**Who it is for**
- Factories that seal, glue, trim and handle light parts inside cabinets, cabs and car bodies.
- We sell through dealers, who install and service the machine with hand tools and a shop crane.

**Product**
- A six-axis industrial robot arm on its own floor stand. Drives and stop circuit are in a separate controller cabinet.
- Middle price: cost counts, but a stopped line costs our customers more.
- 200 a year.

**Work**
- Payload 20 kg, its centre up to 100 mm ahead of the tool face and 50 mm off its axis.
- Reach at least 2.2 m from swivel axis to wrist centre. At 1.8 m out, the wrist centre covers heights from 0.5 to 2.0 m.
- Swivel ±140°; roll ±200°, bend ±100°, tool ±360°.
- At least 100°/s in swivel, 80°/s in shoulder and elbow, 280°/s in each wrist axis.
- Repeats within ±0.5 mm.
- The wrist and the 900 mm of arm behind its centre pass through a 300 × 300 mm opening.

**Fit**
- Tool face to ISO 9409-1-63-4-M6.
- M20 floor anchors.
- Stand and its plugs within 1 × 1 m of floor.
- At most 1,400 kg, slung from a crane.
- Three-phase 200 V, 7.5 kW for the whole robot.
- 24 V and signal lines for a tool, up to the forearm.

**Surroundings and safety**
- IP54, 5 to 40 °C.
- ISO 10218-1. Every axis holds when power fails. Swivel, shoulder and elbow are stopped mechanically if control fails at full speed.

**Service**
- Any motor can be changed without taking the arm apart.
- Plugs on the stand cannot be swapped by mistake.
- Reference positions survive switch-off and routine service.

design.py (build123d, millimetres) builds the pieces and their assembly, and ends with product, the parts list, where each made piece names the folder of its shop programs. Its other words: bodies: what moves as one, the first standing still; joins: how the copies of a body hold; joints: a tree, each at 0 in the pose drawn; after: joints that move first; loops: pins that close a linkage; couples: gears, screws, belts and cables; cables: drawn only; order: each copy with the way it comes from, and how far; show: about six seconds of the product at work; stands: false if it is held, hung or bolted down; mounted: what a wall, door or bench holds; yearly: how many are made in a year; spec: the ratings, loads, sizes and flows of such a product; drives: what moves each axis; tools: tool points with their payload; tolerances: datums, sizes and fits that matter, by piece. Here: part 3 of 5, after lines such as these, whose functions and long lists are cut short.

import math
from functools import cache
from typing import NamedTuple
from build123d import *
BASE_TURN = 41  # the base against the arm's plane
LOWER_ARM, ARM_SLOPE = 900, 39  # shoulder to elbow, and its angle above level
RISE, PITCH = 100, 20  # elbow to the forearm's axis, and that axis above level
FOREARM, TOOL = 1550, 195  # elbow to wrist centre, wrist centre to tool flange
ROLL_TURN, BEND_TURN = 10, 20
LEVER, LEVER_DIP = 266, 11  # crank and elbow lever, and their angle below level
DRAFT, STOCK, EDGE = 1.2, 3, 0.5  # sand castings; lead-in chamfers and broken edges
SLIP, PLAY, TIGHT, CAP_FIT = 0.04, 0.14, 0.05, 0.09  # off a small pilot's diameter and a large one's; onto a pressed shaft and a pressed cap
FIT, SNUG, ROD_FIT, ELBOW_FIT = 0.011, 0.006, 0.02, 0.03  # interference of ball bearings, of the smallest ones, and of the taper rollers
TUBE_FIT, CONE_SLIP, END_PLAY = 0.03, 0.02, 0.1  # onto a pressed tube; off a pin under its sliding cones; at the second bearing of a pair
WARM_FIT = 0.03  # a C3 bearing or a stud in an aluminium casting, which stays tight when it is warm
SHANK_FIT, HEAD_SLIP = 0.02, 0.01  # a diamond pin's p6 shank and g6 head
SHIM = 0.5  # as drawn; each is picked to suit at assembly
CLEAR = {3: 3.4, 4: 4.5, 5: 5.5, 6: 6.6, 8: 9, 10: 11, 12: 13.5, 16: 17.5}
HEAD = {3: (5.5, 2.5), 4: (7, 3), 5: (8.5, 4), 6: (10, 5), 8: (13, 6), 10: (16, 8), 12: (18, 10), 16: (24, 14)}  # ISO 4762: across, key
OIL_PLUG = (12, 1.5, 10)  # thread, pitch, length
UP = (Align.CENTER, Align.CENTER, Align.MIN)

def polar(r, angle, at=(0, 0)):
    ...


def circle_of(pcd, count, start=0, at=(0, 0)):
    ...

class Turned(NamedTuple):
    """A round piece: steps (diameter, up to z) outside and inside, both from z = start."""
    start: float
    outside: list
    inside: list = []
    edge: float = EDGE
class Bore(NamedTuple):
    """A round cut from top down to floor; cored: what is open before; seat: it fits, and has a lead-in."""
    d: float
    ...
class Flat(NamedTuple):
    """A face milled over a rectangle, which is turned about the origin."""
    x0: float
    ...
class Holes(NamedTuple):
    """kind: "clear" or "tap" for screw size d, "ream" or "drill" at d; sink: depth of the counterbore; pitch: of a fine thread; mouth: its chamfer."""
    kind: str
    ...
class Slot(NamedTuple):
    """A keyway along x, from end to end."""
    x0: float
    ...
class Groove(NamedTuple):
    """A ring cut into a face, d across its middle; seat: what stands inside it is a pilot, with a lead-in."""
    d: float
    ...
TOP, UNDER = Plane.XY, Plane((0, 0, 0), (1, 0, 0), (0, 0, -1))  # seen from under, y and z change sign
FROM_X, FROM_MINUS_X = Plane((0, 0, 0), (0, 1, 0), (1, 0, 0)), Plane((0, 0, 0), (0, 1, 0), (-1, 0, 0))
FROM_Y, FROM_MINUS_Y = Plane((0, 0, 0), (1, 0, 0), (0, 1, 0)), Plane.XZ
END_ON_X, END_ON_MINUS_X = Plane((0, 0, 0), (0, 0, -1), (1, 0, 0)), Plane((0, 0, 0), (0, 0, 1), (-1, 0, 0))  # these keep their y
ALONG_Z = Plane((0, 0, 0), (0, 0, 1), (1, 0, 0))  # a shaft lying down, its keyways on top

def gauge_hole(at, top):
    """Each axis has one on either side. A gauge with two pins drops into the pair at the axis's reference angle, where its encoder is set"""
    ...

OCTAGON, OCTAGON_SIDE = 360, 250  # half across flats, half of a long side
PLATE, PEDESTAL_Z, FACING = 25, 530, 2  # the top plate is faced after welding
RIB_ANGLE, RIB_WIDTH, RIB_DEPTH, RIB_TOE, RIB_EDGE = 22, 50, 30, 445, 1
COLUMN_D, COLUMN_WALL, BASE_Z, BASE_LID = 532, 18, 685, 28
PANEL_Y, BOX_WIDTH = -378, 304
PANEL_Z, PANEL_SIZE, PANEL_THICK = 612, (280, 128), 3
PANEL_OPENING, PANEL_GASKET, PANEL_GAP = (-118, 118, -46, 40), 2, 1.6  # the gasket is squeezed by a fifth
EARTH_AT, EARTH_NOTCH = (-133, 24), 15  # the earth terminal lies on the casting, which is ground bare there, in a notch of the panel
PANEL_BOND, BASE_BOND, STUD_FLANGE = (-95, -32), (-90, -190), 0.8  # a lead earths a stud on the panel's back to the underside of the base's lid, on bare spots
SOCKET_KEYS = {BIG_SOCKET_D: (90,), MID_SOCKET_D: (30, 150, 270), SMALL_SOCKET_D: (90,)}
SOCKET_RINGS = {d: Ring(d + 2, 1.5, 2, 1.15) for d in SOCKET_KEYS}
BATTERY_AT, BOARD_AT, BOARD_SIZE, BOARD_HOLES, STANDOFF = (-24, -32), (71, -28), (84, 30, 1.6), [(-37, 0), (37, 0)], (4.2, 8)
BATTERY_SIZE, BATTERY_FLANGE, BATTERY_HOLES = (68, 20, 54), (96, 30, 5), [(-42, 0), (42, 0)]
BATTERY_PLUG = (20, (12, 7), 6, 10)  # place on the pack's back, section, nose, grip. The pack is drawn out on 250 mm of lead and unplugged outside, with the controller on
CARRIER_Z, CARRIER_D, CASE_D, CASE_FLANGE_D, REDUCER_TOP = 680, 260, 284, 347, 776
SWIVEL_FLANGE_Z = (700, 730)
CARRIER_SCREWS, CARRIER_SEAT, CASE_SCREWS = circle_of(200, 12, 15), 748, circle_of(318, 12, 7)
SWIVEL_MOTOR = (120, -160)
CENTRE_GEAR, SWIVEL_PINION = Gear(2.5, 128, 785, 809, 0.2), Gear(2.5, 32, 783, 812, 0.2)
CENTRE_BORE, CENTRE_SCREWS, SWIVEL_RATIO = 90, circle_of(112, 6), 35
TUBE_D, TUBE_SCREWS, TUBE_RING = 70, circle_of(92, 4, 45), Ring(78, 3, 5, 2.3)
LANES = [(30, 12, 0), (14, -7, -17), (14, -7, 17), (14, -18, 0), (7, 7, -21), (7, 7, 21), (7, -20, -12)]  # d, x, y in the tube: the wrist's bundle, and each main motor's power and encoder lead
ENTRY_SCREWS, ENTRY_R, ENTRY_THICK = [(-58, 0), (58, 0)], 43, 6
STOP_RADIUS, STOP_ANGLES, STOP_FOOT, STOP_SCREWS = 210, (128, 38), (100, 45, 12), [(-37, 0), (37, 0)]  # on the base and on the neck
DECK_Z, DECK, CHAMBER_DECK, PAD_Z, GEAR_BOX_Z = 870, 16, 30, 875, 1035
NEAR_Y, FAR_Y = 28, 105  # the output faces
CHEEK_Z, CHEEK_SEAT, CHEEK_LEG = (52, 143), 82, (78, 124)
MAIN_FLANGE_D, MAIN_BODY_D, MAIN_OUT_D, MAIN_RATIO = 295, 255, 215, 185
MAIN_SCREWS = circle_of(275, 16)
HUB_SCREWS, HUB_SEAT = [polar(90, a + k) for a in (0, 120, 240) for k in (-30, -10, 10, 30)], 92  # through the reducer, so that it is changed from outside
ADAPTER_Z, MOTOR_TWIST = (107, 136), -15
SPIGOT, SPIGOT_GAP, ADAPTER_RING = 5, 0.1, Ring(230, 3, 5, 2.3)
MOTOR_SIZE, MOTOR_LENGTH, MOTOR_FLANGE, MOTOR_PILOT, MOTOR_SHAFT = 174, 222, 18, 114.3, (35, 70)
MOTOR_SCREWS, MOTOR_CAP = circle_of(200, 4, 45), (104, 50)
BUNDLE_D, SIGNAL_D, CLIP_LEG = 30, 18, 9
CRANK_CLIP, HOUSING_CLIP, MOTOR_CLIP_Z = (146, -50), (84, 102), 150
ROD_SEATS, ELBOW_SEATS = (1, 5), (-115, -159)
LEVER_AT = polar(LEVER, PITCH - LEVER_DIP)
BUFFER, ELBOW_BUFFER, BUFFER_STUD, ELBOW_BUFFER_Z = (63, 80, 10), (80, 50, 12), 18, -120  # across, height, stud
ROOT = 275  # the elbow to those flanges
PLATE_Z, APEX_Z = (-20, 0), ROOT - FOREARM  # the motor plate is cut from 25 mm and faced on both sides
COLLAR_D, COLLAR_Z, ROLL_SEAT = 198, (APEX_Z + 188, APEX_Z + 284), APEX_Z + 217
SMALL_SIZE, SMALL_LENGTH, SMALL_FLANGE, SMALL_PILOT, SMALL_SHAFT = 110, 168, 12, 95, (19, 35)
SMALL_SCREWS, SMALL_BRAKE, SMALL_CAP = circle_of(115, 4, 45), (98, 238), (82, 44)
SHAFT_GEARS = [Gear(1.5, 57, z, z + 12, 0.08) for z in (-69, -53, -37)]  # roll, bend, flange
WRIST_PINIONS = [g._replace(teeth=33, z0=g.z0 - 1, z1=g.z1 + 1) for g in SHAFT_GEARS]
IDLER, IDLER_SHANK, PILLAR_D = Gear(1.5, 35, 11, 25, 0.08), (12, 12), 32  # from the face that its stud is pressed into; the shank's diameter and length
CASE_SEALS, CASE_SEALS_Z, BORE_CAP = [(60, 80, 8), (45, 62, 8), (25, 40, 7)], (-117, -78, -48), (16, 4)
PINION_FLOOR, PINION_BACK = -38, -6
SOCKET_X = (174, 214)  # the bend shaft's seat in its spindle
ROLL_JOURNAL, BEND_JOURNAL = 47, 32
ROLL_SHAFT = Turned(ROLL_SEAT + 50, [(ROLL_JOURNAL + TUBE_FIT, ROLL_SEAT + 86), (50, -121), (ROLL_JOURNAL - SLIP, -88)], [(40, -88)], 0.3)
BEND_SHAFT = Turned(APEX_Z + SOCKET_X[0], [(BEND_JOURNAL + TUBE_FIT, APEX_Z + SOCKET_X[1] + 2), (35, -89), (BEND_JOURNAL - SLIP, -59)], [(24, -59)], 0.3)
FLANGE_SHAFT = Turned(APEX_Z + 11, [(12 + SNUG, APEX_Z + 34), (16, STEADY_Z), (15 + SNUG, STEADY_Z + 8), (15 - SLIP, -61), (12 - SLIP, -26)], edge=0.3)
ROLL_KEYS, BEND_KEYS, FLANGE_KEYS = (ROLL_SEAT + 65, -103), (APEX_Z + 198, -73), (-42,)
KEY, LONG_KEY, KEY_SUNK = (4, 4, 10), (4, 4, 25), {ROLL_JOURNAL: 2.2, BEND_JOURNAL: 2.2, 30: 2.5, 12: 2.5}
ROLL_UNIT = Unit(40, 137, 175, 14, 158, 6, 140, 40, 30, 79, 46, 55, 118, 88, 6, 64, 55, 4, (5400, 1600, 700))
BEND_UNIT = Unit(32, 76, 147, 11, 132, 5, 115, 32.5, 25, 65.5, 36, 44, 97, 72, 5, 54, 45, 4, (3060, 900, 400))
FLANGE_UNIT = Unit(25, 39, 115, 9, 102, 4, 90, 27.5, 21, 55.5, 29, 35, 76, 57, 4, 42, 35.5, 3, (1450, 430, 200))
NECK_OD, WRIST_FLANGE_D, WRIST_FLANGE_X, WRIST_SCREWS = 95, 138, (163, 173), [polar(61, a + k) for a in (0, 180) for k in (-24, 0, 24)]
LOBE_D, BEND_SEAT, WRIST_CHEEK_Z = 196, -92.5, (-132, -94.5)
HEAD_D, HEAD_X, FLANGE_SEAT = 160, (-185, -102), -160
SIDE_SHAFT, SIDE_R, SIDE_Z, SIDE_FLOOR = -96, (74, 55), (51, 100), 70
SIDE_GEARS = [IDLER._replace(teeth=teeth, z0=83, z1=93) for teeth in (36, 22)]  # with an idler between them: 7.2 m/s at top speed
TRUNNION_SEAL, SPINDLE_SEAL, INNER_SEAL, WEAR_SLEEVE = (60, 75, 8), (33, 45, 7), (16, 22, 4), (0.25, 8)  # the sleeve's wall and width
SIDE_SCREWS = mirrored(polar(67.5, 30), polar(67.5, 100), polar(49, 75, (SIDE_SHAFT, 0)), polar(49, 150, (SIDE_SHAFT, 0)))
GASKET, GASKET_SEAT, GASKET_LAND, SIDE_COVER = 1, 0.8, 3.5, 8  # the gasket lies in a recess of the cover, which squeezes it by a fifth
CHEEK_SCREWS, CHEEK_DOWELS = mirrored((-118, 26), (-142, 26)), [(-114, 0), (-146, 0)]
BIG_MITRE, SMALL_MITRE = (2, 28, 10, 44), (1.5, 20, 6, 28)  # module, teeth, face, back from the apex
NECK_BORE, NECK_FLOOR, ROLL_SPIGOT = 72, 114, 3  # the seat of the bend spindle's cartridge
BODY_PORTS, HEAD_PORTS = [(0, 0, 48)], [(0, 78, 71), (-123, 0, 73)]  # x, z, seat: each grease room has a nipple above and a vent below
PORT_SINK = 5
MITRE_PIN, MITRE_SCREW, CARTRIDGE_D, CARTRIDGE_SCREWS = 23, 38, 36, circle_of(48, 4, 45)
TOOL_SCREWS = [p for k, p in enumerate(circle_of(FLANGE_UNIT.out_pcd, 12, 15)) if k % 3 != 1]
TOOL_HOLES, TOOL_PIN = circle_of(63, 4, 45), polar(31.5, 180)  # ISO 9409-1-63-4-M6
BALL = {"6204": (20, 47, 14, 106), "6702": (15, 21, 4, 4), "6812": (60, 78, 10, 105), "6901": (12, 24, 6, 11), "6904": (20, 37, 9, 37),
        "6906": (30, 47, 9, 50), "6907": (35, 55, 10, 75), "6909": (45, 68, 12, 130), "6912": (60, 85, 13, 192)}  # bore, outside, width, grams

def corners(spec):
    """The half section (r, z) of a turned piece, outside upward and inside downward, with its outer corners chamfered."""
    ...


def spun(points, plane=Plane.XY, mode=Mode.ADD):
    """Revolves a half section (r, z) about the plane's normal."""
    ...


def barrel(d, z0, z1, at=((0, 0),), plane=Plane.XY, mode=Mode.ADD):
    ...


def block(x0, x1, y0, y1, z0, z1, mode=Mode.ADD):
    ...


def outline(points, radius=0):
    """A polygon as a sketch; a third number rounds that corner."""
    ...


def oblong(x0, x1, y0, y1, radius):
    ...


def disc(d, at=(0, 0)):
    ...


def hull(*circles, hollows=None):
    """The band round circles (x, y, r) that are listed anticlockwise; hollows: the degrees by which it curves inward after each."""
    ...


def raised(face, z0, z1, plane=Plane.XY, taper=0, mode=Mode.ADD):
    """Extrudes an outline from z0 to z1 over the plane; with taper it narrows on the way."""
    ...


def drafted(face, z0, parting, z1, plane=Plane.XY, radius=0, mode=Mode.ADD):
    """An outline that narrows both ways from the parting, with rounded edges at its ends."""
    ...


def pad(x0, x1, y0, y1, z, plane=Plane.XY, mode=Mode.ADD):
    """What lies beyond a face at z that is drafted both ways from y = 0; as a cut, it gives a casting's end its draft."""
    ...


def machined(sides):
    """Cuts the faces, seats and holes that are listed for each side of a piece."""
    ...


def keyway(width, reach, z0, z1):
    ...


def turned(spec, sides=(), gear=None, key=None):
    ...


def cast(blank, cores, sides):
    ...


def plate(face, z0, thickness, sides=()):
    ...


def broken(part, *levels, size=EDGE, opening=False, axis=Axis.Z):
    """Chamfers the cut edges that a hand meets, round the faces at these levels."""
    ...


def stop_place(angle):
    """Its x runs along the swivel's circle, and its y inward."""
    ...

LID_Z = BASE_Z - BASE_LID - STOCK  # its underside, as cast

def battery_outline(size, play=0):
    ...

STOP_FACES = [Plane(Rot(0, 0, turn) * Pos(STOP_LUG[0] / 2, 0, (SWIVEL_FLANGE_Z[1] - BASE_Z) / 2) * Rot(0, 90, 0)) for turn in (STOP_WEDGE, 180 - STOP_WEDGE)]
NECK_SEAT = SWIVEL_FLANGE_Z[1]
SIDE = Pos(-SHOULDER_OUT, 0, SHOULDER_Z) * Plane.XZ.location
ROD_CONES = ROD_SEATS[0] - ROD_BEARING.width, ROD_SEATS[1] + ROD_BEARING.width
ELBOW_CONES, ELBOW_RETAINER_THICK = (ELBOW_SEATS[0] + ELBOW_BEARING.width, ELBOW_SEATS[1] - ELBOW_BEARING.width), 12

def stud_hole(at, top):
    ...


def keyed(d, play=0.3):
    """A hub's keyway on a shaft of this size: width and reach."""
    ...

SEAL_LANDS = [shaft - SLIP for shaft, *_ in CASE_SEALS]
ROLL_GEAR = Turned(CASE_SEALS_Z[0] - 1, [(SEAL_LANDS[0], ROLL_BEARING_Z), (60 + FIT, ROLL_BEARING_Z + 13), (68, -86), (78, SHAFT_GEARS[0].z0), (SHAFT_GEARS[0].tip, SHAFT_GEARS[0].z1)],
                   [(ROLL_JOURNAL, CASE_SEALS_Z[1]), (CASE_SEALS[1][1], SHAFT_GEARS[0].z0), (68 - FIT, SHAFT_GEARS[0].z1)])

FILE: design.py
FLANGE_GEAR = Turned(CASE_SEALS_Z[2] - 10, [(20 + FIT, CASE_SEALS_Z[2] - 1), (SEAL_LANDS[2], SHAFT_GEARS[2].z0), (SHAFT_GEARS[2].tip, SHAFT_GEARS[2].z1), (25, PLATE_Z[0]), (20 + FIT, PLATE_Z[0] + 9)],
                     [(12, PLATE_Z[0] + 9 - BORE_CAP[1]), (BORE_CAP[0], PLATE_Z[0] + 9)])
BEND_GEAR = Turned(-86, [(SEAL_LANDS[1], SHAFT_GEARS[0].z0), (45 + FIT, SHAFT_GEARS[0].z1), (51, SHAFT_GEARS[1].z0), (SHAFT_GEARS[1].tip, SHAFT_GEARS[1].z1)],
                   [(BEND_JOURNAL, FLANGE_GEAR.start), (37 - FIT, CASE_SEALS_Z[2]), (CASE_SEALS[2][1], SHAFT_GEARS[1].z1)])
GEAR_KEYWAYS = [(*keyed(gear.inside[0][0], play), gear.start, gear.inside[0][1]) for gear, play in ((ROLL_GEAR, 0.3), (BEND_GEAR, 0.3), (FLANGE_GEAR, 0.2))]
IDLER_BEARINGS_Z = IDLER.z0, IDLER.z1 - BALL["6901"][2]
IDLER_BLANK = Turned(IDLER.z0, [(IDLER.tip, IDLER.z1)], [(24 - FIT, IDLER.z0 + BALL["6901"][2]), (21, IDLER_BEARINGS_Z[1]), (24 - FIT, IDLER.z1)])
EXTERNAL_CIRCLIP_T = 1  # ring thickness
EXTERNAL_CIRCLIP_LUG = 3.3  # height of the lugs, across the ring
EXTERNAL_CIRCLIP_B = 1.8  # ring's width opposite the gap
EXTERNAL_CIRCLIP_HOLE = 1.7  # plier holes
EXTERNAL_CIRCLIP_WIDE = 3.4  # width of a lug, along the ring
EXTERNAL_CIRCLIP_GROOVE = 11.5  # groove diameter
EXTERNAL_CIRCLIP_GAP = 3.3  # gap between the lugs, fitted
CIRCLIP_GROOVE = (EXTERNAL_CIRCLIP_GROOVE, EXTERNAL_CIRCLIP_T + 0.1)  # DIN 471
IDLER_STUD = Turned(-IDLER_SHANK[1], [(IDLER_SHANK[0] + WARM_FIT, 0), (15, IDLER.z0), (12 + SNUG, IDLER.z1 + 2.5)], edge=0.3)
PINIONS = [Turned(g.z0, [(g.tip, g.z1), (36, PINION_BACK)], [(26, PINION_FLOOR)] * (g.z0 < PINION_FLOOR) + [(SMALL_SHAFT[0], PINION_BACK)]) for g in WRIST_PINIONS]
PINION_KEYWAY = (6, 12.3, PINION_FLOOR, PINION_BACK)


def make_roll_gear():
    return turned(ROLL_GEAR, gear=SHAFT_GEARS[0], key=GEAR_KEYWAYS[0])


def make_bend_gear():
    return turned(BEND_GEAR, gear=SHAFT_GEARS[1], key=GEAR_KEYWAYS[1])


def make_flange_gear():
    return turned(FLANGE_GEAR, gear=SHAFT_GEARS[2], key=GEAR_KEYWAYS[2])


def make_roll_pinion():
    return turned(PINIONS[0], gear=WRIST_PINIONS[0], key=PINION_KEYWAY)


def make_bend_pinion():
    return turned(PINIONS[1], gear=WRIST_PINIONS[1], key=PINION_KEYWAY)


def make_flange_pinion():
    return turned(PINIONS[2], gear=WRIST_PINIONS[2], key=PINION_KEYWAY)


def make_idler():
    return turned(IDLER_BLANK, gear=IDLER)


def make_idler_stud():
    d, width = CIRCLIP_GROOVE
    return turned(IDLER_STUD, [(TOP, [Groove(d + 1, 1, IDLER.z1 + width, IDLER.z1)])])


def keyways(d, middles, key=KEY):
    return ALONG_Z, [Slot(z - key[2] / 2, z + key[2] / 2, key[0], d / 2, d / 2 - KEY_SUNK[d]) for z in middles]


def cross_hole(z):
    return ALONG_Z, [Holes("ream", 3, [(z, 0)], 6, 12, through=True)]


ROLL_SHAFT_CUTS = [keyways(ROLL_JOURNAL, ROLL_KEYS, LONG_KEY)]
BEND_SHAFT_CUTS = [keyways(BEND_JOURNAL, BEND_KEYS, LONG_KEY)]
FLANGE_SHAFT_CUTS = [keyways(12, FLANGE_KEYS, LONG_KEY), cross_hole(APEX_Z + MITRE_PIN)]


def make_roll_shaft():  # precision tube EN 10305-1, straight within 0.2
    return turned(ROLL_SHAFT, ROLL_SHAFT_CUTS)


def make_bend_shaft():  # precision tube EN 10305-1 with a honed H8 bore, straight within 0.2
    return turned(BEND_SHAFT, BEND_SHAFT_CUTS)


def make_flange_shaft():  # ground bar, straight within 0.2
    return turned(FLANGE_SHAFT, FLANGE_SHAFT_CUTS)


def input_holes(unit, top, depth, sink):
    return Holes("clear", unit.in_screw, circle_of(unit.in_pcd, 6, 30), top, depth, sink, True)


# The pieces on a unit's input stand on z = 0, the input's end face; those on its flange or output are in the unit's own coordinates.
COUPLING_LENGTH = 31
ROLL_COUPLING = Turned(-3, [(72, COUPLING_LENGTH)], [(ROLL_UNIT.in_d, 0), (44, 2), (ROLL_JOURNAL, COUPLING_LENGTH)])
ROLL_COUPLING_CUTS = [(TOP, [input_holes(ROLL_UNIT, COUPLING_LENGTH, COUPLING_LENGTH, 0)])]
ROLL_COUPLING_KEYWAY = (*keyed(ROLL_JOURNAL), 0, COUPLING_LENGTH)
COLLAR_END = ROLL_SEAT - COLLAR_Z[0]
COLLAR_CAP = Turned(0.5, [(COLLAR_D, COLLAR_END)], [(ROLL_UNIT.od + 0.1, ROLL_UNIT.flange), (ROLL_UNIT.body + 1, COLLAR_END)], 1.5)
COLLAR_CAP_CUTS = [(TOP, [Holes("clear", 6, circle_of(ROLL_UNIT.pcd, 12), COLLAR_END, COLLAR_END - ROLL_UNIT.flange, 7, True)])]
ROLL_FACE = ROLL_SEAT - APEX_Z - WRIST_FLANGE_X[1]
ROLL_FLANGE = Turned(ROLL_UNIT.out_z - 3, [(WRIST_FLANGE_D, ROLL_FACE), (NECK_BORE - SLIP, ROLL_FACE + ROLL_SPIGOT)], [(ROLL_UNIT.out_d, ROLL_UNIT.out_z), (62, ROLL_FACE + ROLL_SPIGOT)])
ROLL_FLANGE_CUTS = [(TOP, [Holes("clear", 6, circle_of(ROLL_UNIT.out_pcd, 12), ROLL_FACE, 14, 7, True), Holes("tap", 6, [(y, x) for x, y in WRIST_SCREWS], ROLL_FACE, 11.7)])]


def make_roll_coupling():
    return turned(ROLL_COUPLING, ROLL_COUPLING_CUTS, key=ROLL_COUPLING_KEYWAY)


def make_collar_cap():
    return turned(COLLAR_CAP, COLLAR_CAP_CUTS)


def make_roll_flange():
    return turned(ROLL_FLANGE, ROLL_FLANGE_CUTS)


# ================================================================ wrist
@cache
def wrist_body_blank():
    x0, x1 = WRIST_FLANGE_X
    with BuildPart() as blank:
        with BuildSketch(Plane.XZ):
            add(outline([(0, SIDE_FLOOR + 9), (34, SIDE_FLOOR + 9), (34, 48), (50, 46, 6), (50, -40, 10), (LOBE_D / 2, -52, 8), (LOBE_D / 2, BEND_SEAT - 9), (0, BEND_SEAT - 9)]))
        revolve(axis=Axis.Z)
        spun([(0, 10), (NECK_OD / 2 - 3, 10), (NECK_OD / 2, 40), (NECK_OD / 2, x0 - 3), (WRIST_FLANGE_D / 2, x0 - 2), (WRIST_FLANGE_D / 2, x1 + 9), (0, x1 + 9)], FROM_X)
        drafted(oblong(40, 92, -58, -36, 6), -24, 0, 24, FROM_MINUS_Y)  # web under the neck
        pad(-60, 60, -60, 60, SIDE_FLOOR + STOCK + 1, mode=Mode.SUBTRACT)
        pad(-110, 110, -110, 110, -BEND_SEAT + STOCK + 2, UNDER, Mode.SUBTRACT)
        pad(-80, 80, -80, 80, x1 + STOCK + 2, END_ON_X, Mode.SUBTRACT)
    return blank.part


@cache
def wrist_body_core():
    bore = BEND_UNIT.body / 2 - STOCK
    with BuildPart() as core:
        spun([(0, SIDE_FLOOR + 32), (14, SIDE_FLOOR + 30), (14, 27), (34, 27), (40, 21), (40, -52), (bore, -62), (bore, BEND_SEAT - 45), (0, BEND_SEAT - 52)])
        spun([(0, 10), (32, 10), (32, WRIST_FLANGE_X[1] + 40), (0, WRIST_FLANGE_X[1] + 44)], FROM_X)
    return core.part


def grease_ports(ports, side):
    """Spot-faced threads for the nipples (side 1, seen from +y) or the vent plugs (-1)."""
    return [Holes("tap", 6 if side > 0 else 8, [(x, -side * z)], seat + PORT_SINK, 13 + PORT_SINK, PORT_SINK) for x, z, seat in ports]


TRUNNION_Z = SIDE_FLOOR - BALL["6812"][2]
TRUNNION_SEAL_Z = TRUNNION_Z - EDGE - TRUNNION_SEAL[2]
WRIST_SCREW_SEAT = Flat(WRIST_FLANGE_X[0] - 22, -62, WRIST_FLANGE_X[0], 62, WRIST_FLANGE_D / 2 + 1, NECK_OD / 2 + 1)
WRIST_BODY_CUTS = [
    (UNDER, [Bore(LOBE_D + 24, -BEND_SEAT + STOCK + 3, -BEND_SEAT, 102), Bore(BEND_UNIT.body, -BEND_SEAT, -BEND_SEAT - BEND_UNIT.depth - 1.5, 76, seat=True),
             Holes("tap", 5, circle_of(BEND_UNIT.pcd, 12), -BEND_SEAT, 13)]),
    (TOP, [Bore(92, SIDE_FLOOR + STOCK + 2, SIDE_FLOOR, 24), Groove(BALL["6812"][0] + FIT + 30, 30, SIDE_FLOOR, TRUNNION_SEAL_Z, seat=True), Bore(CARTRIDGE_D, SIDE_FLOOR, 25, 24, seat=True),
           Holes("tap", 4, CARTRIDGE_SCREWS, SIDE_FLOOR, 11)]),
    (FROM_X, [Bore(WRIST_FLANGE_D + 24, WRIST_FLANGE_X[1] + STOCK + 3, WRIST_FLANGE_X[1], 58), Bore(NECK_BORE, WRIST_FLANGE_X[1], NECK_FLOOR, 62, seat=True),
              Holes("clear", 6, WRIST_SCREWS, WRIST_FLANGE_X[1], 13, through=True)]),
    (FROM_Y, [WRIST_SCREW_SEAT, *grease_ports(BODY_PORTS, 1)]), (FROM_MINUS_Y, [WRIST_SCREW_SEAT, *grease_ports(BODY_PORTS, -1)]),
    (FROM_Y, [gauge_hole((100, 0), NECK_OD / 2), gauge_hole((0, 75), LOBE_D / 2)])]


def make_wrist_body():
    return cast(wrist_body_blank(), wrist_body_core(), WRIST_BODY_CUTS)


# The bend mitre is pressed against a bearing right behind it, whose outer ring rests on the cartridge's shoulder. The front shim sets the backlash,
# and the rear one fills the room to the roll flange's spigot, which clamps the cartridge.
NECK_END = WRIST_FLANGE_X[1] - ROLL_SPIGOT - SHIM
NOSE_BEARING_X, NECK_BEARING_X = BIG_MITRE[3], NECK_END - BALL["6907"][2]
NOSE_SHOULDER = NOSE_BEARING_X + BALL["6906"][2]
INNER_SHOULDER = SMALL_MITRE[3] + BALL["6901"][2]
SPINDLE_SEAL_X, INNER_SEAL_X = NOSE_SHOULDER + 1 + SPINDLE_SEAL[2], INNER_SHOULDER + 1 + INNER_SEAL[2]  # their backs
NECK_CARTRIDGE = Turned(NOSE_BEARING_X, [(56, NECK_FLOOR + SHIM), (NECK_BORE - SLIP, NECK_END)],
                        [(47 - FIT, NOSE_SHOULDER), (SPINDLE_SEAL[1], SPINDLE_SEAL_X), (43, NECK_BEARING_X - END_PLAY), (55 - FIT, NECK_END)])
BEND_SPINDLE = Turned(SMALL_MITRE[3], [(30 + FIT, NOSE_SHOULDER), (SPINDLE_SEAL[0], NECK_BEARING_X), (35 + FIT, NECK_END), (42, SOCKET_X[1])],
                      [(24 - FIT, INNER_SHOULDER), (INNER_SEAL[1], INNER_SEAL_X), (20, SOCKET_X[0]), (BEND_JOURNAL, SOCKET_X[1])], 0.3)
BEND_SPINDLE_CUTS = [keyways(30, [MITRE_SCREW])]
BEND_SPINDLE_KEYWAY = (*keyed(BEND_JOURNAL), SOCKET_X[0] + 8, SOCKET_X[1])


def make_neck_cartridge():
    return turned(NECK_CARTRIDGE)


def make_bend_spindle():
    return turned(BEND_SPINDLE, BEND_SPINDLE_CUTS, key=BEND_SPINDLE_KEYWAY)


def neck_shim_flat():
    return (disc(NECK_BORE - 0.5) - disc(58)).face()


def make_neck_shim():
    return plate(neck_shim_flat(), 0, SHIM)


def side_outline(inset=0):
    """The key shape of the side gear case."""
    with BuildSketch() as key:
        Circle(SIDE_R[0] - inset)
        add(hull((0, 0, SIDE_R[1] - inset + 2), (SIDE_SHAFT, 0, SIDE_R[1] - inset)))
        fillet([v for v in key.vertices() if -60 < v.X < -20], 40)
    return key.sketch.face()


@cache
def wrist_head_blank():
    rear, r = HEAD_X[1], HEAD_D / 2
    with BuildPart() as blank:
        raised(side_outline(), SIDE_Z[0] - 2, SIDE_Z[1] + STOCK + 3)
        pad(-200, 100, -90, 90, SIDE_Z[1] + STOCK + 2, mode=Mode.SUBTRACT)
        pad(-200, 100, -90, 90, -SIDE_Z[0], UNDER, Mode.SUBTRACT)
        spun([(0, -rear - 5), (58, -rear), (64, -rear + 3), (r - 3, -rear + 22), (r, -rear + 32), (r, -FLANGE_SEAT + 9), (0, -FLANGE_SEAT + 9)], FROM_MINUS_X)
        pad(-90, 90, -90, 90, -FLANGE_SEAT + STOCK + 2, END_ON_MINUS_X, Mode.SUBTRACT)
        spun([(0, -31), (22, -30), (30, -22), (30, SIDE_Z[0] + 4), (0, SIDE_Z[0] + 4)], Plane((SIDE_SHAFT, 0, 0)))
        drafted(oblong(-157, rear - 2, 40, -WRIST_CHEEK_Z[1] + STOCK + 1, 6), -38, 0, 38, FROM_Y)  # pad for the cheek
    return blank.part


SIDE_AT, SIDE_IDLER_AT = (SIDE_SHAFT, 0), (-SIDE_GEARS[0].centres(IDLER), 0)

SIDE_ROOMS = [(122, (0, 0)), (86, SIDE_AT), (62, SIDE_IDLER_AT)]


@cache
def wrist_head_cores():
    """For the flange unit with its bevel gears, and for the side gears."""
    bore, floor, end = FLANGE_UNIT.body / 2 - STOCK, SIDE_FLOOR + STOCK, SIDE_Z[1] + 50
    with BuildPart() as front:
        spun([(0, -SIDE_SHAFT - 20), (16, -SIDE_SHAFT - 19), (21, -SIDE_SHAFT - 10), (23, 112), (29, 118), (29, 128), (bore, 135), (bore, -FLANGE_SEAT + 70), (0, -FLANGE_SEAT + 76)], FROM_MINUS_X)
    with BuildPart() as side:
        for d, middle in SIDE_ROOMS[:2]:
            r = d / 2 - STOCK - 1
            spun([(0, floor), (r - 5, floor), (r, floor + 5), (r, end), (0, end + 4)], Plane((*middle, 0)))
        spun([(0, floor - 30), (10, floor - 28), (CARTRIDGE_D / 2 - STOCK - 1, floor), (0, floor)], Plane((*SIDE_AT, 0)))
    return [front.part, side.part]


WRIST_HEAD_CUTS = [
    (FROM_MINUS_X, [Bore(HEAD_D + 24, -FLANGE_SEAT + STOCK + 3, -FLANGE_SEAT, 78), Bore(FLANGE_UNIT.body, -FLANGE_SEAT, -FLANGE_SEAT - FLANGE_UNIT.depth - 1.5, 56, seat=True),
                    Holes("tap", 4, circle_of(FLANGE_UNIT.pcd, 12, 15), -FLANGE_SEAT, 11)]),
    (TOP, [Flat(-175, -95, 95, 95, SIDE_Z[1] + STOCK + 3, SIDE_Z[1]), *(Bore(d, SIDE_Z[1], SIDE_FLOOR, at=p) for d, p in SIDE_ROOMS),
           Bore(BALL["6812"][1] - WARM_FIT, SIDE_FLOOR, TRUNNION_Z, seat=True), Bore(TRUNNION_SEAL[1], TRUNNION_Z, SIDE_Z[0] - 1),
           Bore(CARTRIDGE_D, SIDE_FLOOR, 12, at=SIDE_AT, seat=True), stud_hole(SIDE_IDLER_AT, SIDE_FLOOR),
           Holes("tap", 4, circle_of(48, 4, 45, SIDE_AT), SIDE_FLOOR, 11), Holes("tap", 4, SIDE_SCREWS, SIDE_Z[1], 11)]),
    (UNDER, [Flat(-180, -60, -82, 60, -WRIST_CHEEK_Z[1] + STOCK + 2, -WRIST_CHEEK_Z[1]), Holes("tap", 8, CHEEK_SCREWS, -WRIST_CHEEK_Z[1], 21), Holes("ream", 6, CHEEK_DOWELS, -WRIST_CHEEK_Z[1], 11)]),
    (FROM_Y, grease_ports(HEAD_PORTS, 1)), (FROM_MINUS_Y, grease_ports(HEAD_PORTS, -1)),
    *((plane, [Holes("drill", 5, [HEAD_PORTS[1][:2]], HEAD_PORTS[1][2], 45, through=True)]) for plane in (FROM_Y, FROM_MINUS_Y))]


def make_wrist_head():
    return cast(wrist_head_blank(), wrist_head_cores(), WRIST_HEAD_CUTS)


@cache
def wrist_cheek_blank():
    far, near = WRIST_CHEEK_Z
    with BuildPart() as blank:
        drafted(Rot(0, 0, 180) * disc(LOBE_D + 1), far, near + STOCK, near + STOCK, radius=10)
        drafted(outline([(0, -62), (0, 62), (-158, 41, 12), (-158, -41, 12)]), far + 12, near + STOCK, near + STOCK, radius=6)
    return blank.part


BEND_FACE = BEND_SEAT - BEND_UNIT.out_z
WRIST_CHEEK_CUTS = [
    (TOP, [Flat(-182, -122, 122, 122, WRIST_CHEEK_Z[1] + STOCK + 1, WRIST_CHEEK_Z[1]), Bore(BEND_UNIT.od + 8, WRIST_CHEEK_Z[1], BEND_FACE + 3),
           Bore(BEND_UNIT.out_d, BEND_FACE + 3, BEND_FACE, seat=True), Bore(BEND_UNIT.shaft + 6, BEND_FACE, BEND_FACE - 2.5), Holes("ream", 6, CHEEK_DOWELS, WRIST_CHEEK_Z[1], 10)]),
    (UNDER, [Holes("clear", 5, circle_of(BEND_UNIT.out_pcd, 12), -WRIST_CHEEK_Z[0], 14.5, 5.5, True), Holes("clear", 8, CHEEK_SCREWS, -WRIST_CHEEK_Z[0] - 12, 25.5, 8.5, True)]),
    (FROM_Y, [gauge_hole((0, 105), LOBE_D / 2 + 0.5)])]


def make_wrist_cheek():
    return broken(cast(wrist_cheek_blank(), None, WRIST_CHEEK_CUTS), WRIST_CHEEK_Z[1], opening=True)


def wrist_gasket_flat():
    outer, inner = ([disc(d + 2 * margin, p) for d, p in SIDE_ROOMS] for margin in (GASKET_LAND - 0.2, -3))
    return (outer[0] + outer[1:] - inner).face()


def make_wrist_gasket():
    return plate(wrist_gasket_flat(), 0, GASKET)


COVER_EDGE = 1.5
WRIST_COVER_CUTS = [(TOP, [Holes("clear", 4, SIDE_SCREWS, SIDE_COVER, SIDE_COVER, 4.5, True)]), (UNDER, [Bore(d + 2 * GASKET_LAND, 0, -GASKET_SEAT, at=p) for d, p in SIDE_ROOMS])]


def make_wrist_cover():
    with BuildPart() as cover:
        raised(side_outline(), 0, SIDE_COVER)
        chamfer(cover.edges().group_by(Axis.Z)[-1], COVER_EDGE)
        machined(WRIST_COVER_CUTS)
    return cover.part


CARTRIDGE_END, CARTRIDGE_FLANGE_D, MITRE_BACK = SIDE_FLOOR + 6, 64, SMALL_MITRE[3]
CARTRIDGE = Turned(MITRE_BACK, [(CARTRIDGE_D - SLIP, SIDE_FLOOR + SHIM), (CARTRIDGE_FLANGE_D, CARTRIDGE_END)], [(24 - FIT, MITRE_BACK + 6), (21, SIDE_FLOOR - END_PLAY), (24 - FIT, CARTRIDGE_END)])
CARTRIDGE_CUTS = [(TOP, [Holes("clear", 4, CARTRIDGE_SCREWS, CARTRIDGE_END, 6 - SHIM, through=True)])]
# The mitre holds one inner ring against the shaft's collar, and the gear's screw clamps the other to it, so that no screw force passes through the balls.
BEVEL_COLLAR = 15
BEVEL_SHAFT = Turned(11, [(12 + SNUG, MITRE_BACK + 6), (BEVEL_COLLAR, SIDE_FLOOR), (12 + SNUG, CARTRIDGE_END), (12 - SLIP, SIDE_GEARS[0].z1 - 0.5)], edge=0.3)
SIDE_KEY_Z = SIDE_GEARS[0].z0 + 2
BEVEL_SHAFT_CUTS = [keyways(12, [SIDE_KEY_Z]), cross_hole(MITRE_PIN), (TOP, [Holes("tap", 5, [(0, 0)], SIDE_GEARS[0].z1 - 0.5, 11)])]
SIDE_BLANKS = [Turned(CARTRIDGE_END, [(16, CARTRIDGE_END + 1), (24, g.z0), (g.tip, g.z1)], [(12, g.z1)]) for g in SIDE_GEARS]
SIDE_KEYWAY = (*keyed(12), CARTRIDGE_END, SIDE_GEARS[0].z1)


def make_bevel_cartridge():
    return turned(CARTRIDGE, CARTRIDGE_CUTS)


def cartridge_shim_flat():
    return (disc(CARTRIDGE_FLANGE_D) - [disc(CARTRIDGE_D + 0.5), *(disc(CLEAR[4], p) for p in CARTRIDGE_SCREWS)]).face()


def make_cartridge_shim():  # sets the small mitres' backlash
    return plate(cartridge_shim_flat(), 0, SHIM)


def make_bevel_shaft():
    return turned(BEVEL_SHAFT, BEVEL_SHAFT_CUTS)


def make_large_side_gear():
    return turned(SIDE_BLANKS[0], gear=SIDE_GEARS[0], key=SIDE_KEYWAY)


def make_small_side_gear():
    return turned(SIDE_BLANKS[1], gear=SIDE_GEARS[1], key=SIDE_KEYWAY)


BEND_INPUT, FLANGE_INPUT = -BEND_SEAT + BEND_UNIT.in_z, SIDE_SHAFT - FLANGE_SEAT + FLANGE_UNIT.in_z  # from each mitre's apex
BEND_HUB = Turned(22, [(30 - SLIP, BIG_MITRE[3]), (60, BEND_INPUT), (BEND_UNIT.bore - SLIP, BEND_INPUT + 4)])
BEND_HUB_KEY = 34
BEND_HUB_CUTS = [(UNDER, [input_holes(BEND_UNIT, -BIG_MITRE[3], BEND_INPUT - BIG_MITRE[3], 5)]), keyways(30, [BEND_HUB_KEY])]
FLANGE_HUB = Turned(11, [(12 + SNUG, MITRE_BACK), (43, FLANGE_INPUT), (FLANGE_UNIT.bore - SLIP, FLANGE_INPUT + 4)], edge=0.3)
FLANGE_HUB_CUTS = [(UNDER, [input_holes(FLANGE_UNIT, -MITRE_BACK, FLANGE_INPUT - MITRE_BACK, 0)]), cross_hole(MITRE_PIN)]
HEAD_END, TOOL_FACE = FLANGE_SEAT - HEAD_X[0], TOOL + FLANGE_SEAT
HEAD_CAP = Turned(0.5, [(HEAD_D, HEAD_END)], [(FLANGE_UNIT.od + 0.1, FLANGE_UNIT.flange), (FLANGE_UNIT.body + 1, HEAD_END)], 1.5)
HEAD_CAP_CUTS = [(TOP, [Holes("clear", 4, circle_of(FLANGE_UNIT.pcd, 12, 15), HEAD_END, HEAD_END - FLANGE_UNIT.flange, 4.5, True), gauge_hole((-68, 0), HEAD_END)])]
TOOL_FLANGE = Turned(FLANGE_UNIT.out_z - 3, [(88, TOOL_FACE - 8), (80, TOOL_FACE)],  # ISO 9409-1-63-4-M6, with its 40 H7 recess
                     [(FLANGE_UNIT.out_d, FLANGE_UNIT.out_z), (38, FLANGE_UNIT.out_z + 2), (0, TOOL_FACE - 6), (40, TOOL_FACE)])
TOOL_FLANGE_CUTS = [(TOP, [Holes("clear", 4, TOOL_SCREWS, TOOL_FACE, 14, 7.5, True), Holes("tap", 6, TOOL_HOLES, TOOL_FACE, 9), Holes("ream", 6, [TOOL_PIN], TOOL_FACE, 8)])]


def make_bend_hub():
    return turned(BEND_HUB, BEND_HUB_CUTS)


def make_flange_hub():
    return turned(FLANGE_HUB, FLANGE_HUB_CUTS)


def make_head_cap():
    return turned(HEAD_CAP, HEAD_CAP_CUTS)


def make_tool_flange():
    return turned(TOOL_FLANGE, TOOL_FLANGE_CUTS)


# ================================================================ bought parts
def cap_screw(d, length):
    """ISO 4762."""
    across, key = HEAD[d]
    with BuildPart() as screw:
        spun([(0, -length), (0.42 * d, -length), (d / 2, 0.08 * d - length), (d / 2, 0), (across / 2, 0), (across / 2, 0.9 * d), (across / 2 - 0.1 * d, d), (0, d)])
        with BuildSketch(Plane.XY.offset(d)):
            RegularPolygon(key / 2, 6, major_radius=False)
        extrude(amount=-0.55 * d, mode=Mode.SUBTRACT)
    return screw.part


def dowel(d, length):
    return turned(Turned(0, [(d, length)], edge=d / 12))


def diamond_pin(d, length, shank):
    """Above its shank, which is pressed in, it bears only along x, and so leaves the distance to the round pin free."""
    with BuildPart() as pin:
        spun(corners(Turned(0, [(d + SHANK_FIT, shank), (d - HEAD_SLIP, length)])))
        for turn in (0, 180):
            raised(Rot(0, 0, turn) * outline([(-d, 0), (0, d / 3), (d, 0), (0, d)]), shank, length, mode=Mode.SUBTRACT)
    return pin.part


def washer(bore, across, thickness):
    return turned(Turned(0, [(across, thickness)], [(bore, thickness)], 0.1))


def parallel_key(width, height, length):
    return plate(hull((width / 2 - length / 2, 0, width / 2), (length / 2 - width / 2, 0, width / 2)), 0, height)


def ball_bearing(name, ring):
    """The balls and seals go with the outer ring, and run in the inner ring's groove."""
    bore, across, width, _ = BALL[name]
    deep, low, high = (across - bore) / 2, 0.3 * width, 0.7 * width
    land, track, rim = bore + 0.56 * deep, bore + 0.36 * deep, across - 0.5 * deep
    if ring == "inner":
        return turned(Turned(0, [(land, low), (track, high), (land, width)], [(bore, width)], 0.3))
    return turned(Turned(0, [(across, width)], [(rim, 0.4), (land + 0.1, low + 0.02), (track + 0.1, high - 0.02), (land + 0.1, width - 0.4), (rim, width)], 0.3))


def taper_cup(t):
    """Its back lies on z = 0."""
    slope = math.tan(math.radians(t.angle))
    with BuildPart() as ring:
        Cylinder(t.across / 2, t.cup, align=UP)
        fillet(ring.edges().filter_by(GeomType.CIRCLE).sort_by(Axis.Z)[0], t.corners[1])
        Cone(0.04 - t.apex * slope, 0.04 + (t.cup - t.apex) * slope, t.cup, align=UP, mode=Mode.SUBTRACT)
    return ring.part


def taper_cone(t):
    """The inner ring with its cage and rollers."""
    half, long = math.radians(t.angle - t.lean), 0.68 * t.cone
    low, high = t.width - 0.87 * t.cone, t.width - 0.19 * t.cone
    r_low, r_high = ((z - t.apex) * math.tan(math.radians(t.lean) - half) + 0.05 for z in (low, high))
    cage, flare, rib = (t.bore + t.across) / 4 + 0.2 * t.roller, 0.41 * t.cone * math.tan(math.radians(t.lean)), 0.12 * t.roller
    with BuildPart() as ring:
        with Locations((0, 0, (low + high) / 2)):
            Cone(cage - flare, cage + flare, 0.82 * t.cone)
            Cone(cage - flare - rib, cage + flare - rib, 0.82 * t.cone, mode=Mode.SUBTRACT)
        with Locations(*[Rot(0, 0, 360 * k / t.count) * Pos(0, 0, t.apex) * Rot(0, t.lean, 0) * Pos(0, 0, t.middle) for k in range(t.count)]):
            Cone((t.middle - long / 2) * math.tan(half), (t.middle + long / 2) * math.tan(half), long)
        spun([(t.bore / 2, t.width - t.cone), (r_low + rib, t.width - t.cone), (r_low + rib, low), (r_low, low), (r_high, high),
              (r_high + 0.35 * t.roller, high), (r_high + 0.35 * t.roller, t.width), (t.bore / 2, t.width)])
        fillet(ring.edges().filter_by(GeomType.CIRCLE).group_by(Axis.Z)[-1].sort_by(SortBy.RADIUS)[0], t.corners[0])
    return ring.part


def hex_nut(d, flats, height):
    """ISO 4032."""
    with BuildPart() as nut:
        with BuildSketch():
            RegularPolygon(flats / 2, 6, major_radius=False)
            Circle(d / 2, mode=Mode.SUBTRACT)
        extrude(amount=height)
    return nut.part


def set_screw(d):
    """ISO 4026, as long as it is thick."""
    with BuildPart() as screw:
        spun([(0, -d), (d / 2 - 0.6, -d), (d / 2, 0.6 - d), (d / 2, 0), (0, 0)])
        with BuildSketch():
            RegularPolygon(d / 4, 6, major_radius=False)
        extrude(amount=-0.39 * d, mode=Mode.SUBTRACT)
    return screw.part


def make_oil_plug():
    """DIN 906, with its taper thread drawn plain."""
    d, _, length = OIL_PLUG
    with BuildPart() as screw:
        spun(corners(Turned(-length, [(d, 0)], edge=0.9)))
        with BuildSketch():
            RegularPolygon(d / 4, 6, major_radius=False)
        extrude(amount=-length / 2, mode=Mode.SUBTRACT)
    return screw.part


def make_external_circlip_ring():
    inner = EXTERNAL_CIRCLIP_GROOVE / 2  # it sits on the groove's floor
    across = EXTERNAL_CIRCLIP_GAP / 2 + EXTERNAL_CIRCLIP_WIDE / 2  # from the middle to a plier hole
    with BuildPart() as ring:
        with BuildSketch() as flat:
            with Locations((0, 0.2 * EXTERNAL_CIRCLIP_B)):
                Circle(inner + 0.8 * EXTERNAL_CIRCLIP_B)  # off centre: the ring thins towards its lugs
            with Locations((-across, -0.6 * inner), (across, -0.6 * inner)):
                Rectangle(EXTERNAL_CIRCLIP_WIDE, inner + EXTERNAL_CIRCLIP_LUG, align=(Align.CENTER, Align.MAX))
            Circle(inner + EXTERNAL_CIRCLIP_LUG, mode=Mode.INTERSECT)
            Circle(inner, mode=Mode.SUBTRACT)
            Rectangle(EXTERNAL_CIRCLIP_GAP, inner + 2 * EXTERNAL_CIRCLIP_LUG, align=(Align.CENTER, Align.MAX), mode=Mode.SUBTRACT)
            fillet(flat.vertices(), 0.15 * EXTERNAL_CIRCLIP_B)
            down = math.sqrt((inner + EXTERNAL_CIRCLIP_LUG - EXTERNAL_CIRCLIP_HOLE) ** 2 - across**2)
            with Locations((-across, -down), (across, -down)):
                Circle(EXTERNAL_CIRCLIP_HOLE / 2, mode=Mode.SUBTRACT)  # for the pliers
        extrude(amount=EXTERNAL_CIRCLIP_T)
    return ring.part


def make_grease_nipple():
    with BuildPart() as nipple:
        spun([(0, -5), (3, -5), (3, 3), (2.4, 5.5), (3.25, 7), (3.25, 8), (1.6, 10.5), (0, 10.5)])
        with BuildSketch():
            RegularPolygon(3.5, 6, major_radius=False)
        extrude(amount=3)
    return nipple.part


def lip_seal(bore, across, width, tight=0):
    """Its back lies on z = 0, and its open side faces the lubricant. The shaft enters it through a tapered sleeve."""
    r, rim, t = bore / 2, (across + tight) / 2, min(1, (across - bore) / 12, width / 6)
    with BuildPart() as seal:
        spun([(r + t, 0), (rim - t / 2, 0), (rim, t / 2), (rim, width), (rim - 2 * t, width), (rim - 2 * t, 2 * t), (r + 3 * t, 2 * t), (r + 3 * t, width - t), (r, width - 2 * t), (r, width - 3 * t)])
    return seal.part


def o_ring(size):
    with BuildPart() as ring:
        Torus((size.bore + size.cord) / 2, size.cord / 2)
    return ring.part


def buffer(across, height, stud):
    return turned(Turned(-BUFFER_STUD, [(stud, 0), (across, height)], edge=1))


def mitre(size, bore, hub):
    """A mitre gear with its apex at the origin and a tooth on +x. Bought, since the shop cuts no bevel teeth."""
    m, teeth, face, back = size
    r, step = m * teeth / 2, m * math.sqrt(0.5)
    toe = 1 - face / (r * math.sqrt(2))

    def on_cone(height, scale=1.0):
        return (r + height * step) * scale, (r - height * step) * scale

    def gap(scale):
        widths = [(-1.25, 0.42), (-0.5, 0.66), (0, 0.83), (0.5, 1.05), (1.3, 1.48)]  # height and half width in modules
        side = [(on_cone(h, scale)[0], w * m * scale, on_cone(h, scale)[1]) for h, w in widths]
        return Wire.make_polygon(side + [(x, -y, z) for x, y, z in side[::-1]])
    with BuildPart() as gear:
        spun([(bore / 2, on_cone(-1.6, toe)[1]), on_cone(-1.6, toe), on_cone(1, toe), on_cone(1), on_cone(-2), (hub / 2, on_cone(-2)[1]), (hub / 2, back - 0.5),
              (bore / 2 + 2, back - 0.5), (bore / 2 + 2, back), (bore / 2 + 0.3, back), (bore / 2, back - 0.3)])
        one = Solid.make_loft([gap(toe - 0.03), gap(1.03)], ruled=True)
        add([Rot(0, 0, (k + 0.5) * 360 / teeth) * one for k in range(teeth)], mode=Mode.SUBTRACT)
        if bore > 12:
            keyway(*keyed(bore), 0, back)
            barrel(5, -hub, 0, [(MITRE_SCREW, 0)], ALONG_Z, Mode.SUBTRACT)
        else:
            barrel(3, -hub, hub, [(MITRE_PIN, 0)], ALONG_Z, Mode.SUBTRACT)
    return gear.part


def make_swivel_reducer_case():
    low, high = SWIVEL_FLANGE_Z
    return turned(Turned(BASE_Z + 3, [(CASE_D, low), (CASE_FLANGE_D, high), (CASE_D - PLAY, REDUCER_TOP)],
                         [(CARRIER_D - 12, low), (CARRIER_D + 0.1, REDUCER_TOP - 12), (CARRIER_D - 30, REDUCER_TOP)], 1),
                  [(TOP, [Holes("drill", 12, CASE_SCREWS, high, 24)])])


def make_swivel_reducer_carrier():
    return turned(Turned(CARRIER_Z, [(CARRIER_D - PLAY, BASE_Z + 2), (CARRIER_D - 13, SWIVEL_FLANGE_Z[0] + 0.1), (CARRIER_D - PLAY, REDUCER_TOP - 12.1), (CARRIER_D - 31, REDUCER_TOP - 2)],
                         [(TUBE_D + 2, 720), (120.1, 740), (110.1, REDUCER_TOP - 6), (134, REDUCER_TOP - 2)], 1),
                  [(TOP, [Holes("clear", 12, CARRIER_SCREWS, REDUCER_TOP, REDUCER_TOP - CARRIER_Z, REDUCER_TOP - CARRIER_SEAT)])])


def make_swivel_reducer_input():
    return turned(Turned(720.05, [(120, 739.95), (110, REDUCER_TOP - 5.9), (132, CENTRE_GEAR.z0), (CENTRE_BORE - 0.02, CENTRE_GEAR.z0 + 10)], [(TUBE_D + 6, CENTRE_GEAR.z0 + 10)], 1),
                  [(TOP, [Holes("drill", 8, CENTRE_SCREWS, CENTRE_GEAR.z0, 13)])])


def make_arm_reducer_case():
    return turned(Turned(10, [(MAIN_BODY_D - PLAY, CHEEK_SEAT), (MAIN_FLANGE_D, ADAPTER_Z[0]), (MAIN_BODY_D - PLAY, ADAPTER_Z[0] + SPIGOT)], [(MAIN_OUT_D + 0.1, 100), (MAIN_OUT_D - 8, ADAPTER_Z[0] + SPIGOT)], 1),
                  [(TOP, [Holes("clear", 10, MAIN_SCREWS, ADAPTER_Z[0], 25)])])


def make_arm_reducer_output():
    back = ADAPTER_Z[0] + 2
    return turned(Turned(0, [(MAIN_OUT_D - PLAY, 99.9), (MAIN_OUT_D - 9, back)], [(0, 12), (50.1, back)], 1), [(TOP, [Holes("clear", 12, HUB_SCREWS, back, back, back - HUB_SEAT)])])


def make_arm_reducer_input():
    end, top = ADAPTER_Z[1] - MOTOR_SHAFT[1], ADAPTER_Z[1] - 10
    return turned(Turned(28, [(50, top)], [(CLEAR[10], end - 2), (MOTOR_SHAFT[0], top)], 1), key=(10, 20.8, end - 2, top))


def unit_housing(u):
    return turned(Turned(-u.depth, [(u.body - 0.1, 0), (u.od, u.flange), (u.body, u.out_z - 4)], [(u.shaft + 0.1, 2), (u.out_d + 0.1, u.out_z - 4)], 0.8),
                  [(TOP, [Holes("clear", u.screw, circle_of(u.pcd, 12), u.flange, u.flange)])])


def unit_output(u):
    return turned(Turned(2.1, [(u.out_d - SLIP, u.out_z)], [(u.shaft + 0.9, u.out_z - 1), (u.shaft + 5, u.out_z)]), [(TOP, [Holes("drill", u.out_screw, circle_of(u.out_pcd, 12), u.out_z, 2 * u.out_screw)])])


def unit_input(u):
    return turned(Turned(u.in_z, [(u.in_d - SLIP, -u.depth - 0.1), (u.shaft, u.out_z + 1)], [(u.bore, u.out_z + 1)]), [(UNDER, [Holes("drill", u.in_screw, circle_of(u.in_pcd, 6, 30), -u.in_z, 5)])])


def servo_body(size, length, flange, pilot_d, shaft, screws, screw):
    """The flange's face lies on z = 0 and the shaft points down."""
    with BuildPart() as body:
        with BuildSketch() as section:
            Rectangle(size, size)
            chamfer(section.vertices(), size * 0.085)
        extrude(amount=length)
        with Locations(*[Rot(0, 0, 45 + 90 * k) * Pos(math.hypot(*screws[0]) + 20 - HEAD[screw][0] / 2 - 2, 0, flange) for k in range(4)]):
            Box(40, 4 * screw + 30, length, align=UP, mode=Mode.SUBTRACT)
        barrel(pilot_d - 0.1, -4, 0)
        barrel(CLEAR[screw], 0, flange, screws, mode=Mode.SUBTRACT)
        barrel(shaft[0] + 8.1, -4, 50, mode=Mode.SUBTRACT)
    return body.part


POWER_SOCKET, ENCODER_SOCKET = (Pos(*p) * Rot(-90, 0, 0) for p in ((-34, 95, MOTOR_LENGTH - 24), (0, 72, MOTOR_LENGTH + 24)))
SMALL_POWER_SOCKET, SMALL_ENCODER_SOCKET = (Pos(-r, 0, z) * Rot(0, -90, 0) for r, z in ((56, 195), (48, SMALL_BRAKE[1] + 20)))
MOTOR_EYE = Pos(-SMALL_SIZE / 2, 0, MOTOR_CLIP_Z) * Rot(0, -90, 0)  # the tapped hole for a lifting eye
PLUGS = {"power": (20, 28, 40), "encoder": (14, 20, 32)}  # nose, shell, length


def socket(place, kind):
    nose, shell, _ = PLUGS[kind]
    barrel(shell + 2, -22, 0, plane=Plane(place))
    barrel(nose, -8, 0, plane=Plane(place), mode=Mode.SUBTRACT)


def plug(kind):
    nose, shell, length = PLUGS[kind]
    return turned(Turned(-7, [(nose, 0), (shell, 14), (shell - 4, length - 8), (shell - 8, length)], edge=1))


def make_main_motor():
    with BuildPart() as motor:
        add(servo_body(MOTOR_SIZE, MOTOR_LENGTH, MOTOR_FLANGE, MOTOR_PILOT, MOTOR_SHAFT, MOTOR_SCREWS, 12))
        socket(POWER_SOCKET, "power")
    return motor.part


def make_main_encoder():
    d, height = MOTOR_CAP
    with BuildPart() as cap:
        barrel(d, MOTOR_LENGTH, MOTOR_LENGTH + height)
        fillet(cap.edges().sort_by(Axis.Z)[-1], 9)
        raised(oblong(-20, 20, 20, 66, 6), MOTOR_LENGTH, MOTOR_LENGTH + height - 5)
        socket(ENCODER_SOCKET, "encoder")
    return cap.part


def make_wrist_motor():
    with BuildPart() as motor:
        add(servo_body(SMALL_SIZE, SMALL_LENGTH, SMALL_FLANGE, SMALL_PILOT, SMALL_SHAFT, SMALL_SCREWS, 6))
        barrel(SMALL_BRAKE[0], SMALL_LENGTH, SMALL_BRAKE[1])
        fillet(motor.edges().sort_by(Axis.Z)[-1], 4)
        socket(SMALL_POWER_SOCKET, "power")
        barrel(6, -12, 0, plane=Plane(MOTOR_EYE), mode=Mode.SUBTRACT)
    return motor.part


def make_wrist_encoder():
    with BuildPart() as cap:
        barrel(SMALL_CAP[0], SMALL_BRAKE[1], SMALL_BRAKE[1] + SMALL_CAP[1])
        fillet(cap.edges().sort_by(Axis.Z)[-1], 8)
        socket(SMALL_ENCODER_SOCKET, "encoder")
    return cap.part


def servo_shaft(size, shoulder, key, screw):
    d, length = size
    with BuildPart() as shaft:
        spun(corners(Turned(-length, [(d - 0.02, -shoulder), (d + 8, 49.9)], [(screw, 2.4 * screw - length), (0, 49.9)])))
        block(d / 2 - 3, key[1], -key[0] / 2, key[0] / 2, 3 - length, -shoulder - 4)
    return shaft.part


BATTERY_SOCKET = Pos(BATTERY_PLUG[0], 0, -BATTERY_SIZE[2]) * Rot(180, 0, 0)


def make_battery_plug():
    """A corner of its nose is cut off as a key."""
    _, (w, h), nose, grip = BATTERY_PLUG
    with BuildPart() as body:
        raised(outline([(-w / 2, -h / 2), (w / 2, -h / 2), (w / 2, h / 2 - 2), (w / 2 - 2, h / 2), (-w / 2, h / 2)]), -nose, 0)
        raised(oblong(-w / 2 - 2, w / 2 + 2, -h / 2 - 2, h / 2 + 2, 2), 0, grip)
    return body.part


def make_battery():
    with BuildPart() as pack:
        raised(battery_outline(BATTERY_SIZE), -BATTERY_SIZE[2], 0)
        raised(battery_outline(BATTERY_FLANGE), 0, BATTERY_FLANGE[2])
        barrel(CLEAR[4], 0, BATTERY_FLANGE[2], BATTERY_HOLES, mode=Mode.SUBTRACT)
        add(BATTERY_SOCKET * make_battery_plug(), mode=Mode.SUBTRACT)
    return pack.part


def socket_keys(d, play, mode):
    for angle in SOCKET_KEYS[d]:
        raised(Rot(0, 0, angle) * oblong(d / 2 - 4 - d / 20 - play, d / 2 - 3, -1 - play, 1 + play, 0), 6, 13 + play, mode=mode)


def panel_socket(d):
    """Its flange bears on z = 0."""
    with BuildPart() as shell:
        spun(corners(Turned(-0.7 * d, [(d, 0), (d + 8, 4), (d - 2, 14)], [(0, 6), (d - 8, 14)])))
        machined([(UNDER, [SOCKET_RINGS[d].groove(0)])])
        socket_keys(d, 0, Mode.ADD)
    return shell.part


def panel_plug(d):
    with BuildPart() as shell:
        spun(corners(Turned(7, [(d - 8, 14), (d + 6, 14 + 0.5 * d), (d - 2, 14 + 1.2 * d), (0.7 * d, 14 + 1.5 * d)], edge=1)))
        socket_keys(d, 0.1, Mode.SUBTRACT)
    return shell.part


def make_earth_terminal():
    with BuildPart() as terminal:
        raised(hull((0, 0, 5.5), (-12, 0, 3)), 0, 1)
        barrel(6.4, 0, 1, mode=Mode.SUBTRACT)
        barrel(7, 9, 19, [(0, -4)], FROM_MINUS_X)
    return terminal.part


def make_cable_entry():
    ears = [(x, y, 10) for x, y in ENTRY_SCREWS]
    holes = [*(disc(d, (x, y)) for d, x, y in LANES), *(disc(CLEAR[5], p) for p in ENTRY_SCREWS)]
    return plate((hull(ears[0], (0, 0, ENTRY_R), ears[1], (0, 0, ENTRY_R)) - holes).face(), 0, ENTRY_THICK)


def clip_middle(d):
    """Where a cable lies in its clip, from the screw: it runs along x."""
    return d / 2 + CLIP_LEG, d / 2 + 2


def cable_clip(d):
    with BuildPart() as clip:
        with BuildSketch(Plane.YZ):
            with Locations(clip_middle(d)):
                Circle(d / 2 + 2)
            with Locations((-8, 0)):
                Rectangle(clip_middle(d)[0] + 8, 2, align=(Align.MIN, Align.MIN))
            with Locations(clip_middle(d)):
                Circle(d / 2, mode=Mode.SUBTRACT)
        extrude(amount=7.5, both=True)
        barrel(CLEAR[6], 0, 2, mode=Mode.SUBTRACT)
    return clip.part


# ================================================================ where things stand
def meshed(angle, gear, mate, toward):
    """The mate's turn, if the gear is turned by angle and the mate lies toward that direction."""
    return toward + 180 + 180 / mate.teeth - (angle - toward) * gear.teeth / mate.teeth


def at(frame, points, z):
    return [frame * Pos(x, y, z) for x, y in points]


def below(frame, points, z):
    """Places for screws that go in upward."""
    return [p * FLIP for p in at(frame, points, z)]


def pin_pair(frame, points, z):
    """Places for a round pin and a diamond pin, which bears across the line between them."""
    (x0, y0), (x1, y1) = points
    return frame * Pos(x0, y0, z), frame * Pos(x1, y1, z) * Rot(0, 0, math.degrees(math.atan2(y1 - y0, x1 - x0)) + 90)


def in_keyway(frame, d, z, sunk=None):
    return frame * ALONG_Z.location * Pos(z, 0, d / 2 - (sunk or KEY_SUNK[d]))


WORLD, FLIP, AXIS = Location(), Rot(180, 0, 0), [(0, 0)]
BASE = Rot(0, 0, BASE_TURN)
PANEL = BASE * Pos(0, PANEL_Y - PANEL_GAP, PANEL_Z) * Plane.XZ.location
PANEL_FRONT = PANEL * Pos(0, 0, PANEL_THICK)
EARTH = PANEL * Pos(*EARTH_AT, -PANEL_GAP)
BONDS = [PANEL * Pos(*PANEL_BOND, -STUD_FLANGE) * FLIP, BASE * Pos(*BASE_BOND, LID_Z) * FLIP * Rot(0, 0, -90)]
BATTERY = PANEL_FRONT * Pos(*BATTERY_AT, PANEL_GAP)
RIBS = [BASE * Rot(0, 0, side * RIB_ANGLE - 90) * Plane.XZ.location * Pos(0, 0, -RIB_WIDTH / 2) for side in (-1, 1)]
BARS = [BASE * Rot(0, 0, turn) * Pos(0, -OCTAGON, PEDESTAL_Z - FACING) * Plane.XZ.location for turn in (-90, 90)]
STOPS = [BASE * stop_place(STOP_ANGLES[0]) * Pos(0, 0, BASE_Z), stop_place(STOP_ANGLES[1]) * Pos(0, 0, NECK_SEAT) * Rot(0, 180, 0)]
CUPS = [STOPS[0] * face.location for face in STOP_FACES]
PINION = Pos(*SWIVEL_MOTOR) * Rot(0, 0, meshed(0, CENTRE_GEAR, SWIVEL_PINION, math.degrees(math.atan2(SWIVEL_MOTOR[1], SWIVEL_MOTOR[0]))))

CHEEKS = [SIDE * Pos(0, 0, -FAR_Y) * Rot(0, 180, 0), SIDE * Pos(0, 0, -NEAR_Y)]  # shoulder drive, elbow drive
ARM, CRANK = SIDE * Rot(0, 0, ARM_SLOPE), SIDE * Rot(0, 0, -LEVER_DIP)
OUTPUTS = [CHEEKS[0] * Rot(0, 0, 180 - ARM_SLOPE), CHEEKS[1] * Rot(0, 0, -LEVER_DIP)]
MAIN_MOTORS = [Pos(*SWIVEL_MOTOR, GEAR_BOX_Z) * Rot(0, 0, 180), *(c * Pos(0, 0, ADAPTER_Z[1]) * Rot(0, 0, MOTOR_TWIST) for c in CHEEKS)]
MAIN_SHAFTS = [PINION * Pos(0, 0, GEAR_BOX_Z), *(c * Pos(0, 0, ADAPTER_Z[1]) for c in CHEEKS)]
ROD = SIDE * Pos(*polar(LEVER, -LEVER_DIP)) * Rot(0, 0, ARM_SLOPE)
EYES = [ROD, ROD * Pos(LOWER_ARM, 0)]
ROD_BEARINGS = [eye * Pos(0, 0, z) * turn for eye in EYES for z, turn in zip(ROD_SEATS, (FLIP, WORLD))]
ELBOW = ARM * Pos(LOWER_ARM, 0) * Rot(0, 0, -ARM_SLOPE - PITCH)
ELBOW_BEARINGS = [ELBOW * Pos(0, 0, ELBOW_SEATS[0]), ELBOW * Pos(0, 0, ELBOW_SEATS[1]) * FLIP]
ELBOW_END = ELBOW * Pos(0, 0, ELBOW_CONES[1]) * FLIP
ROD_PINS = [CRANK * Pos(LEVER, 0), ELBOW * Pos(*LEVER_AT)]
PIN_ENDS = [pin * Pos(0, 0, ROD_CONES[1]) for pin in ROD_PINS]

FORE = ELBOW * Pos(-ROOT, RISE) * Rot(0, 90, 0)
SHAFTS = FORE * Rot(0, 0, ROLL_TURN)
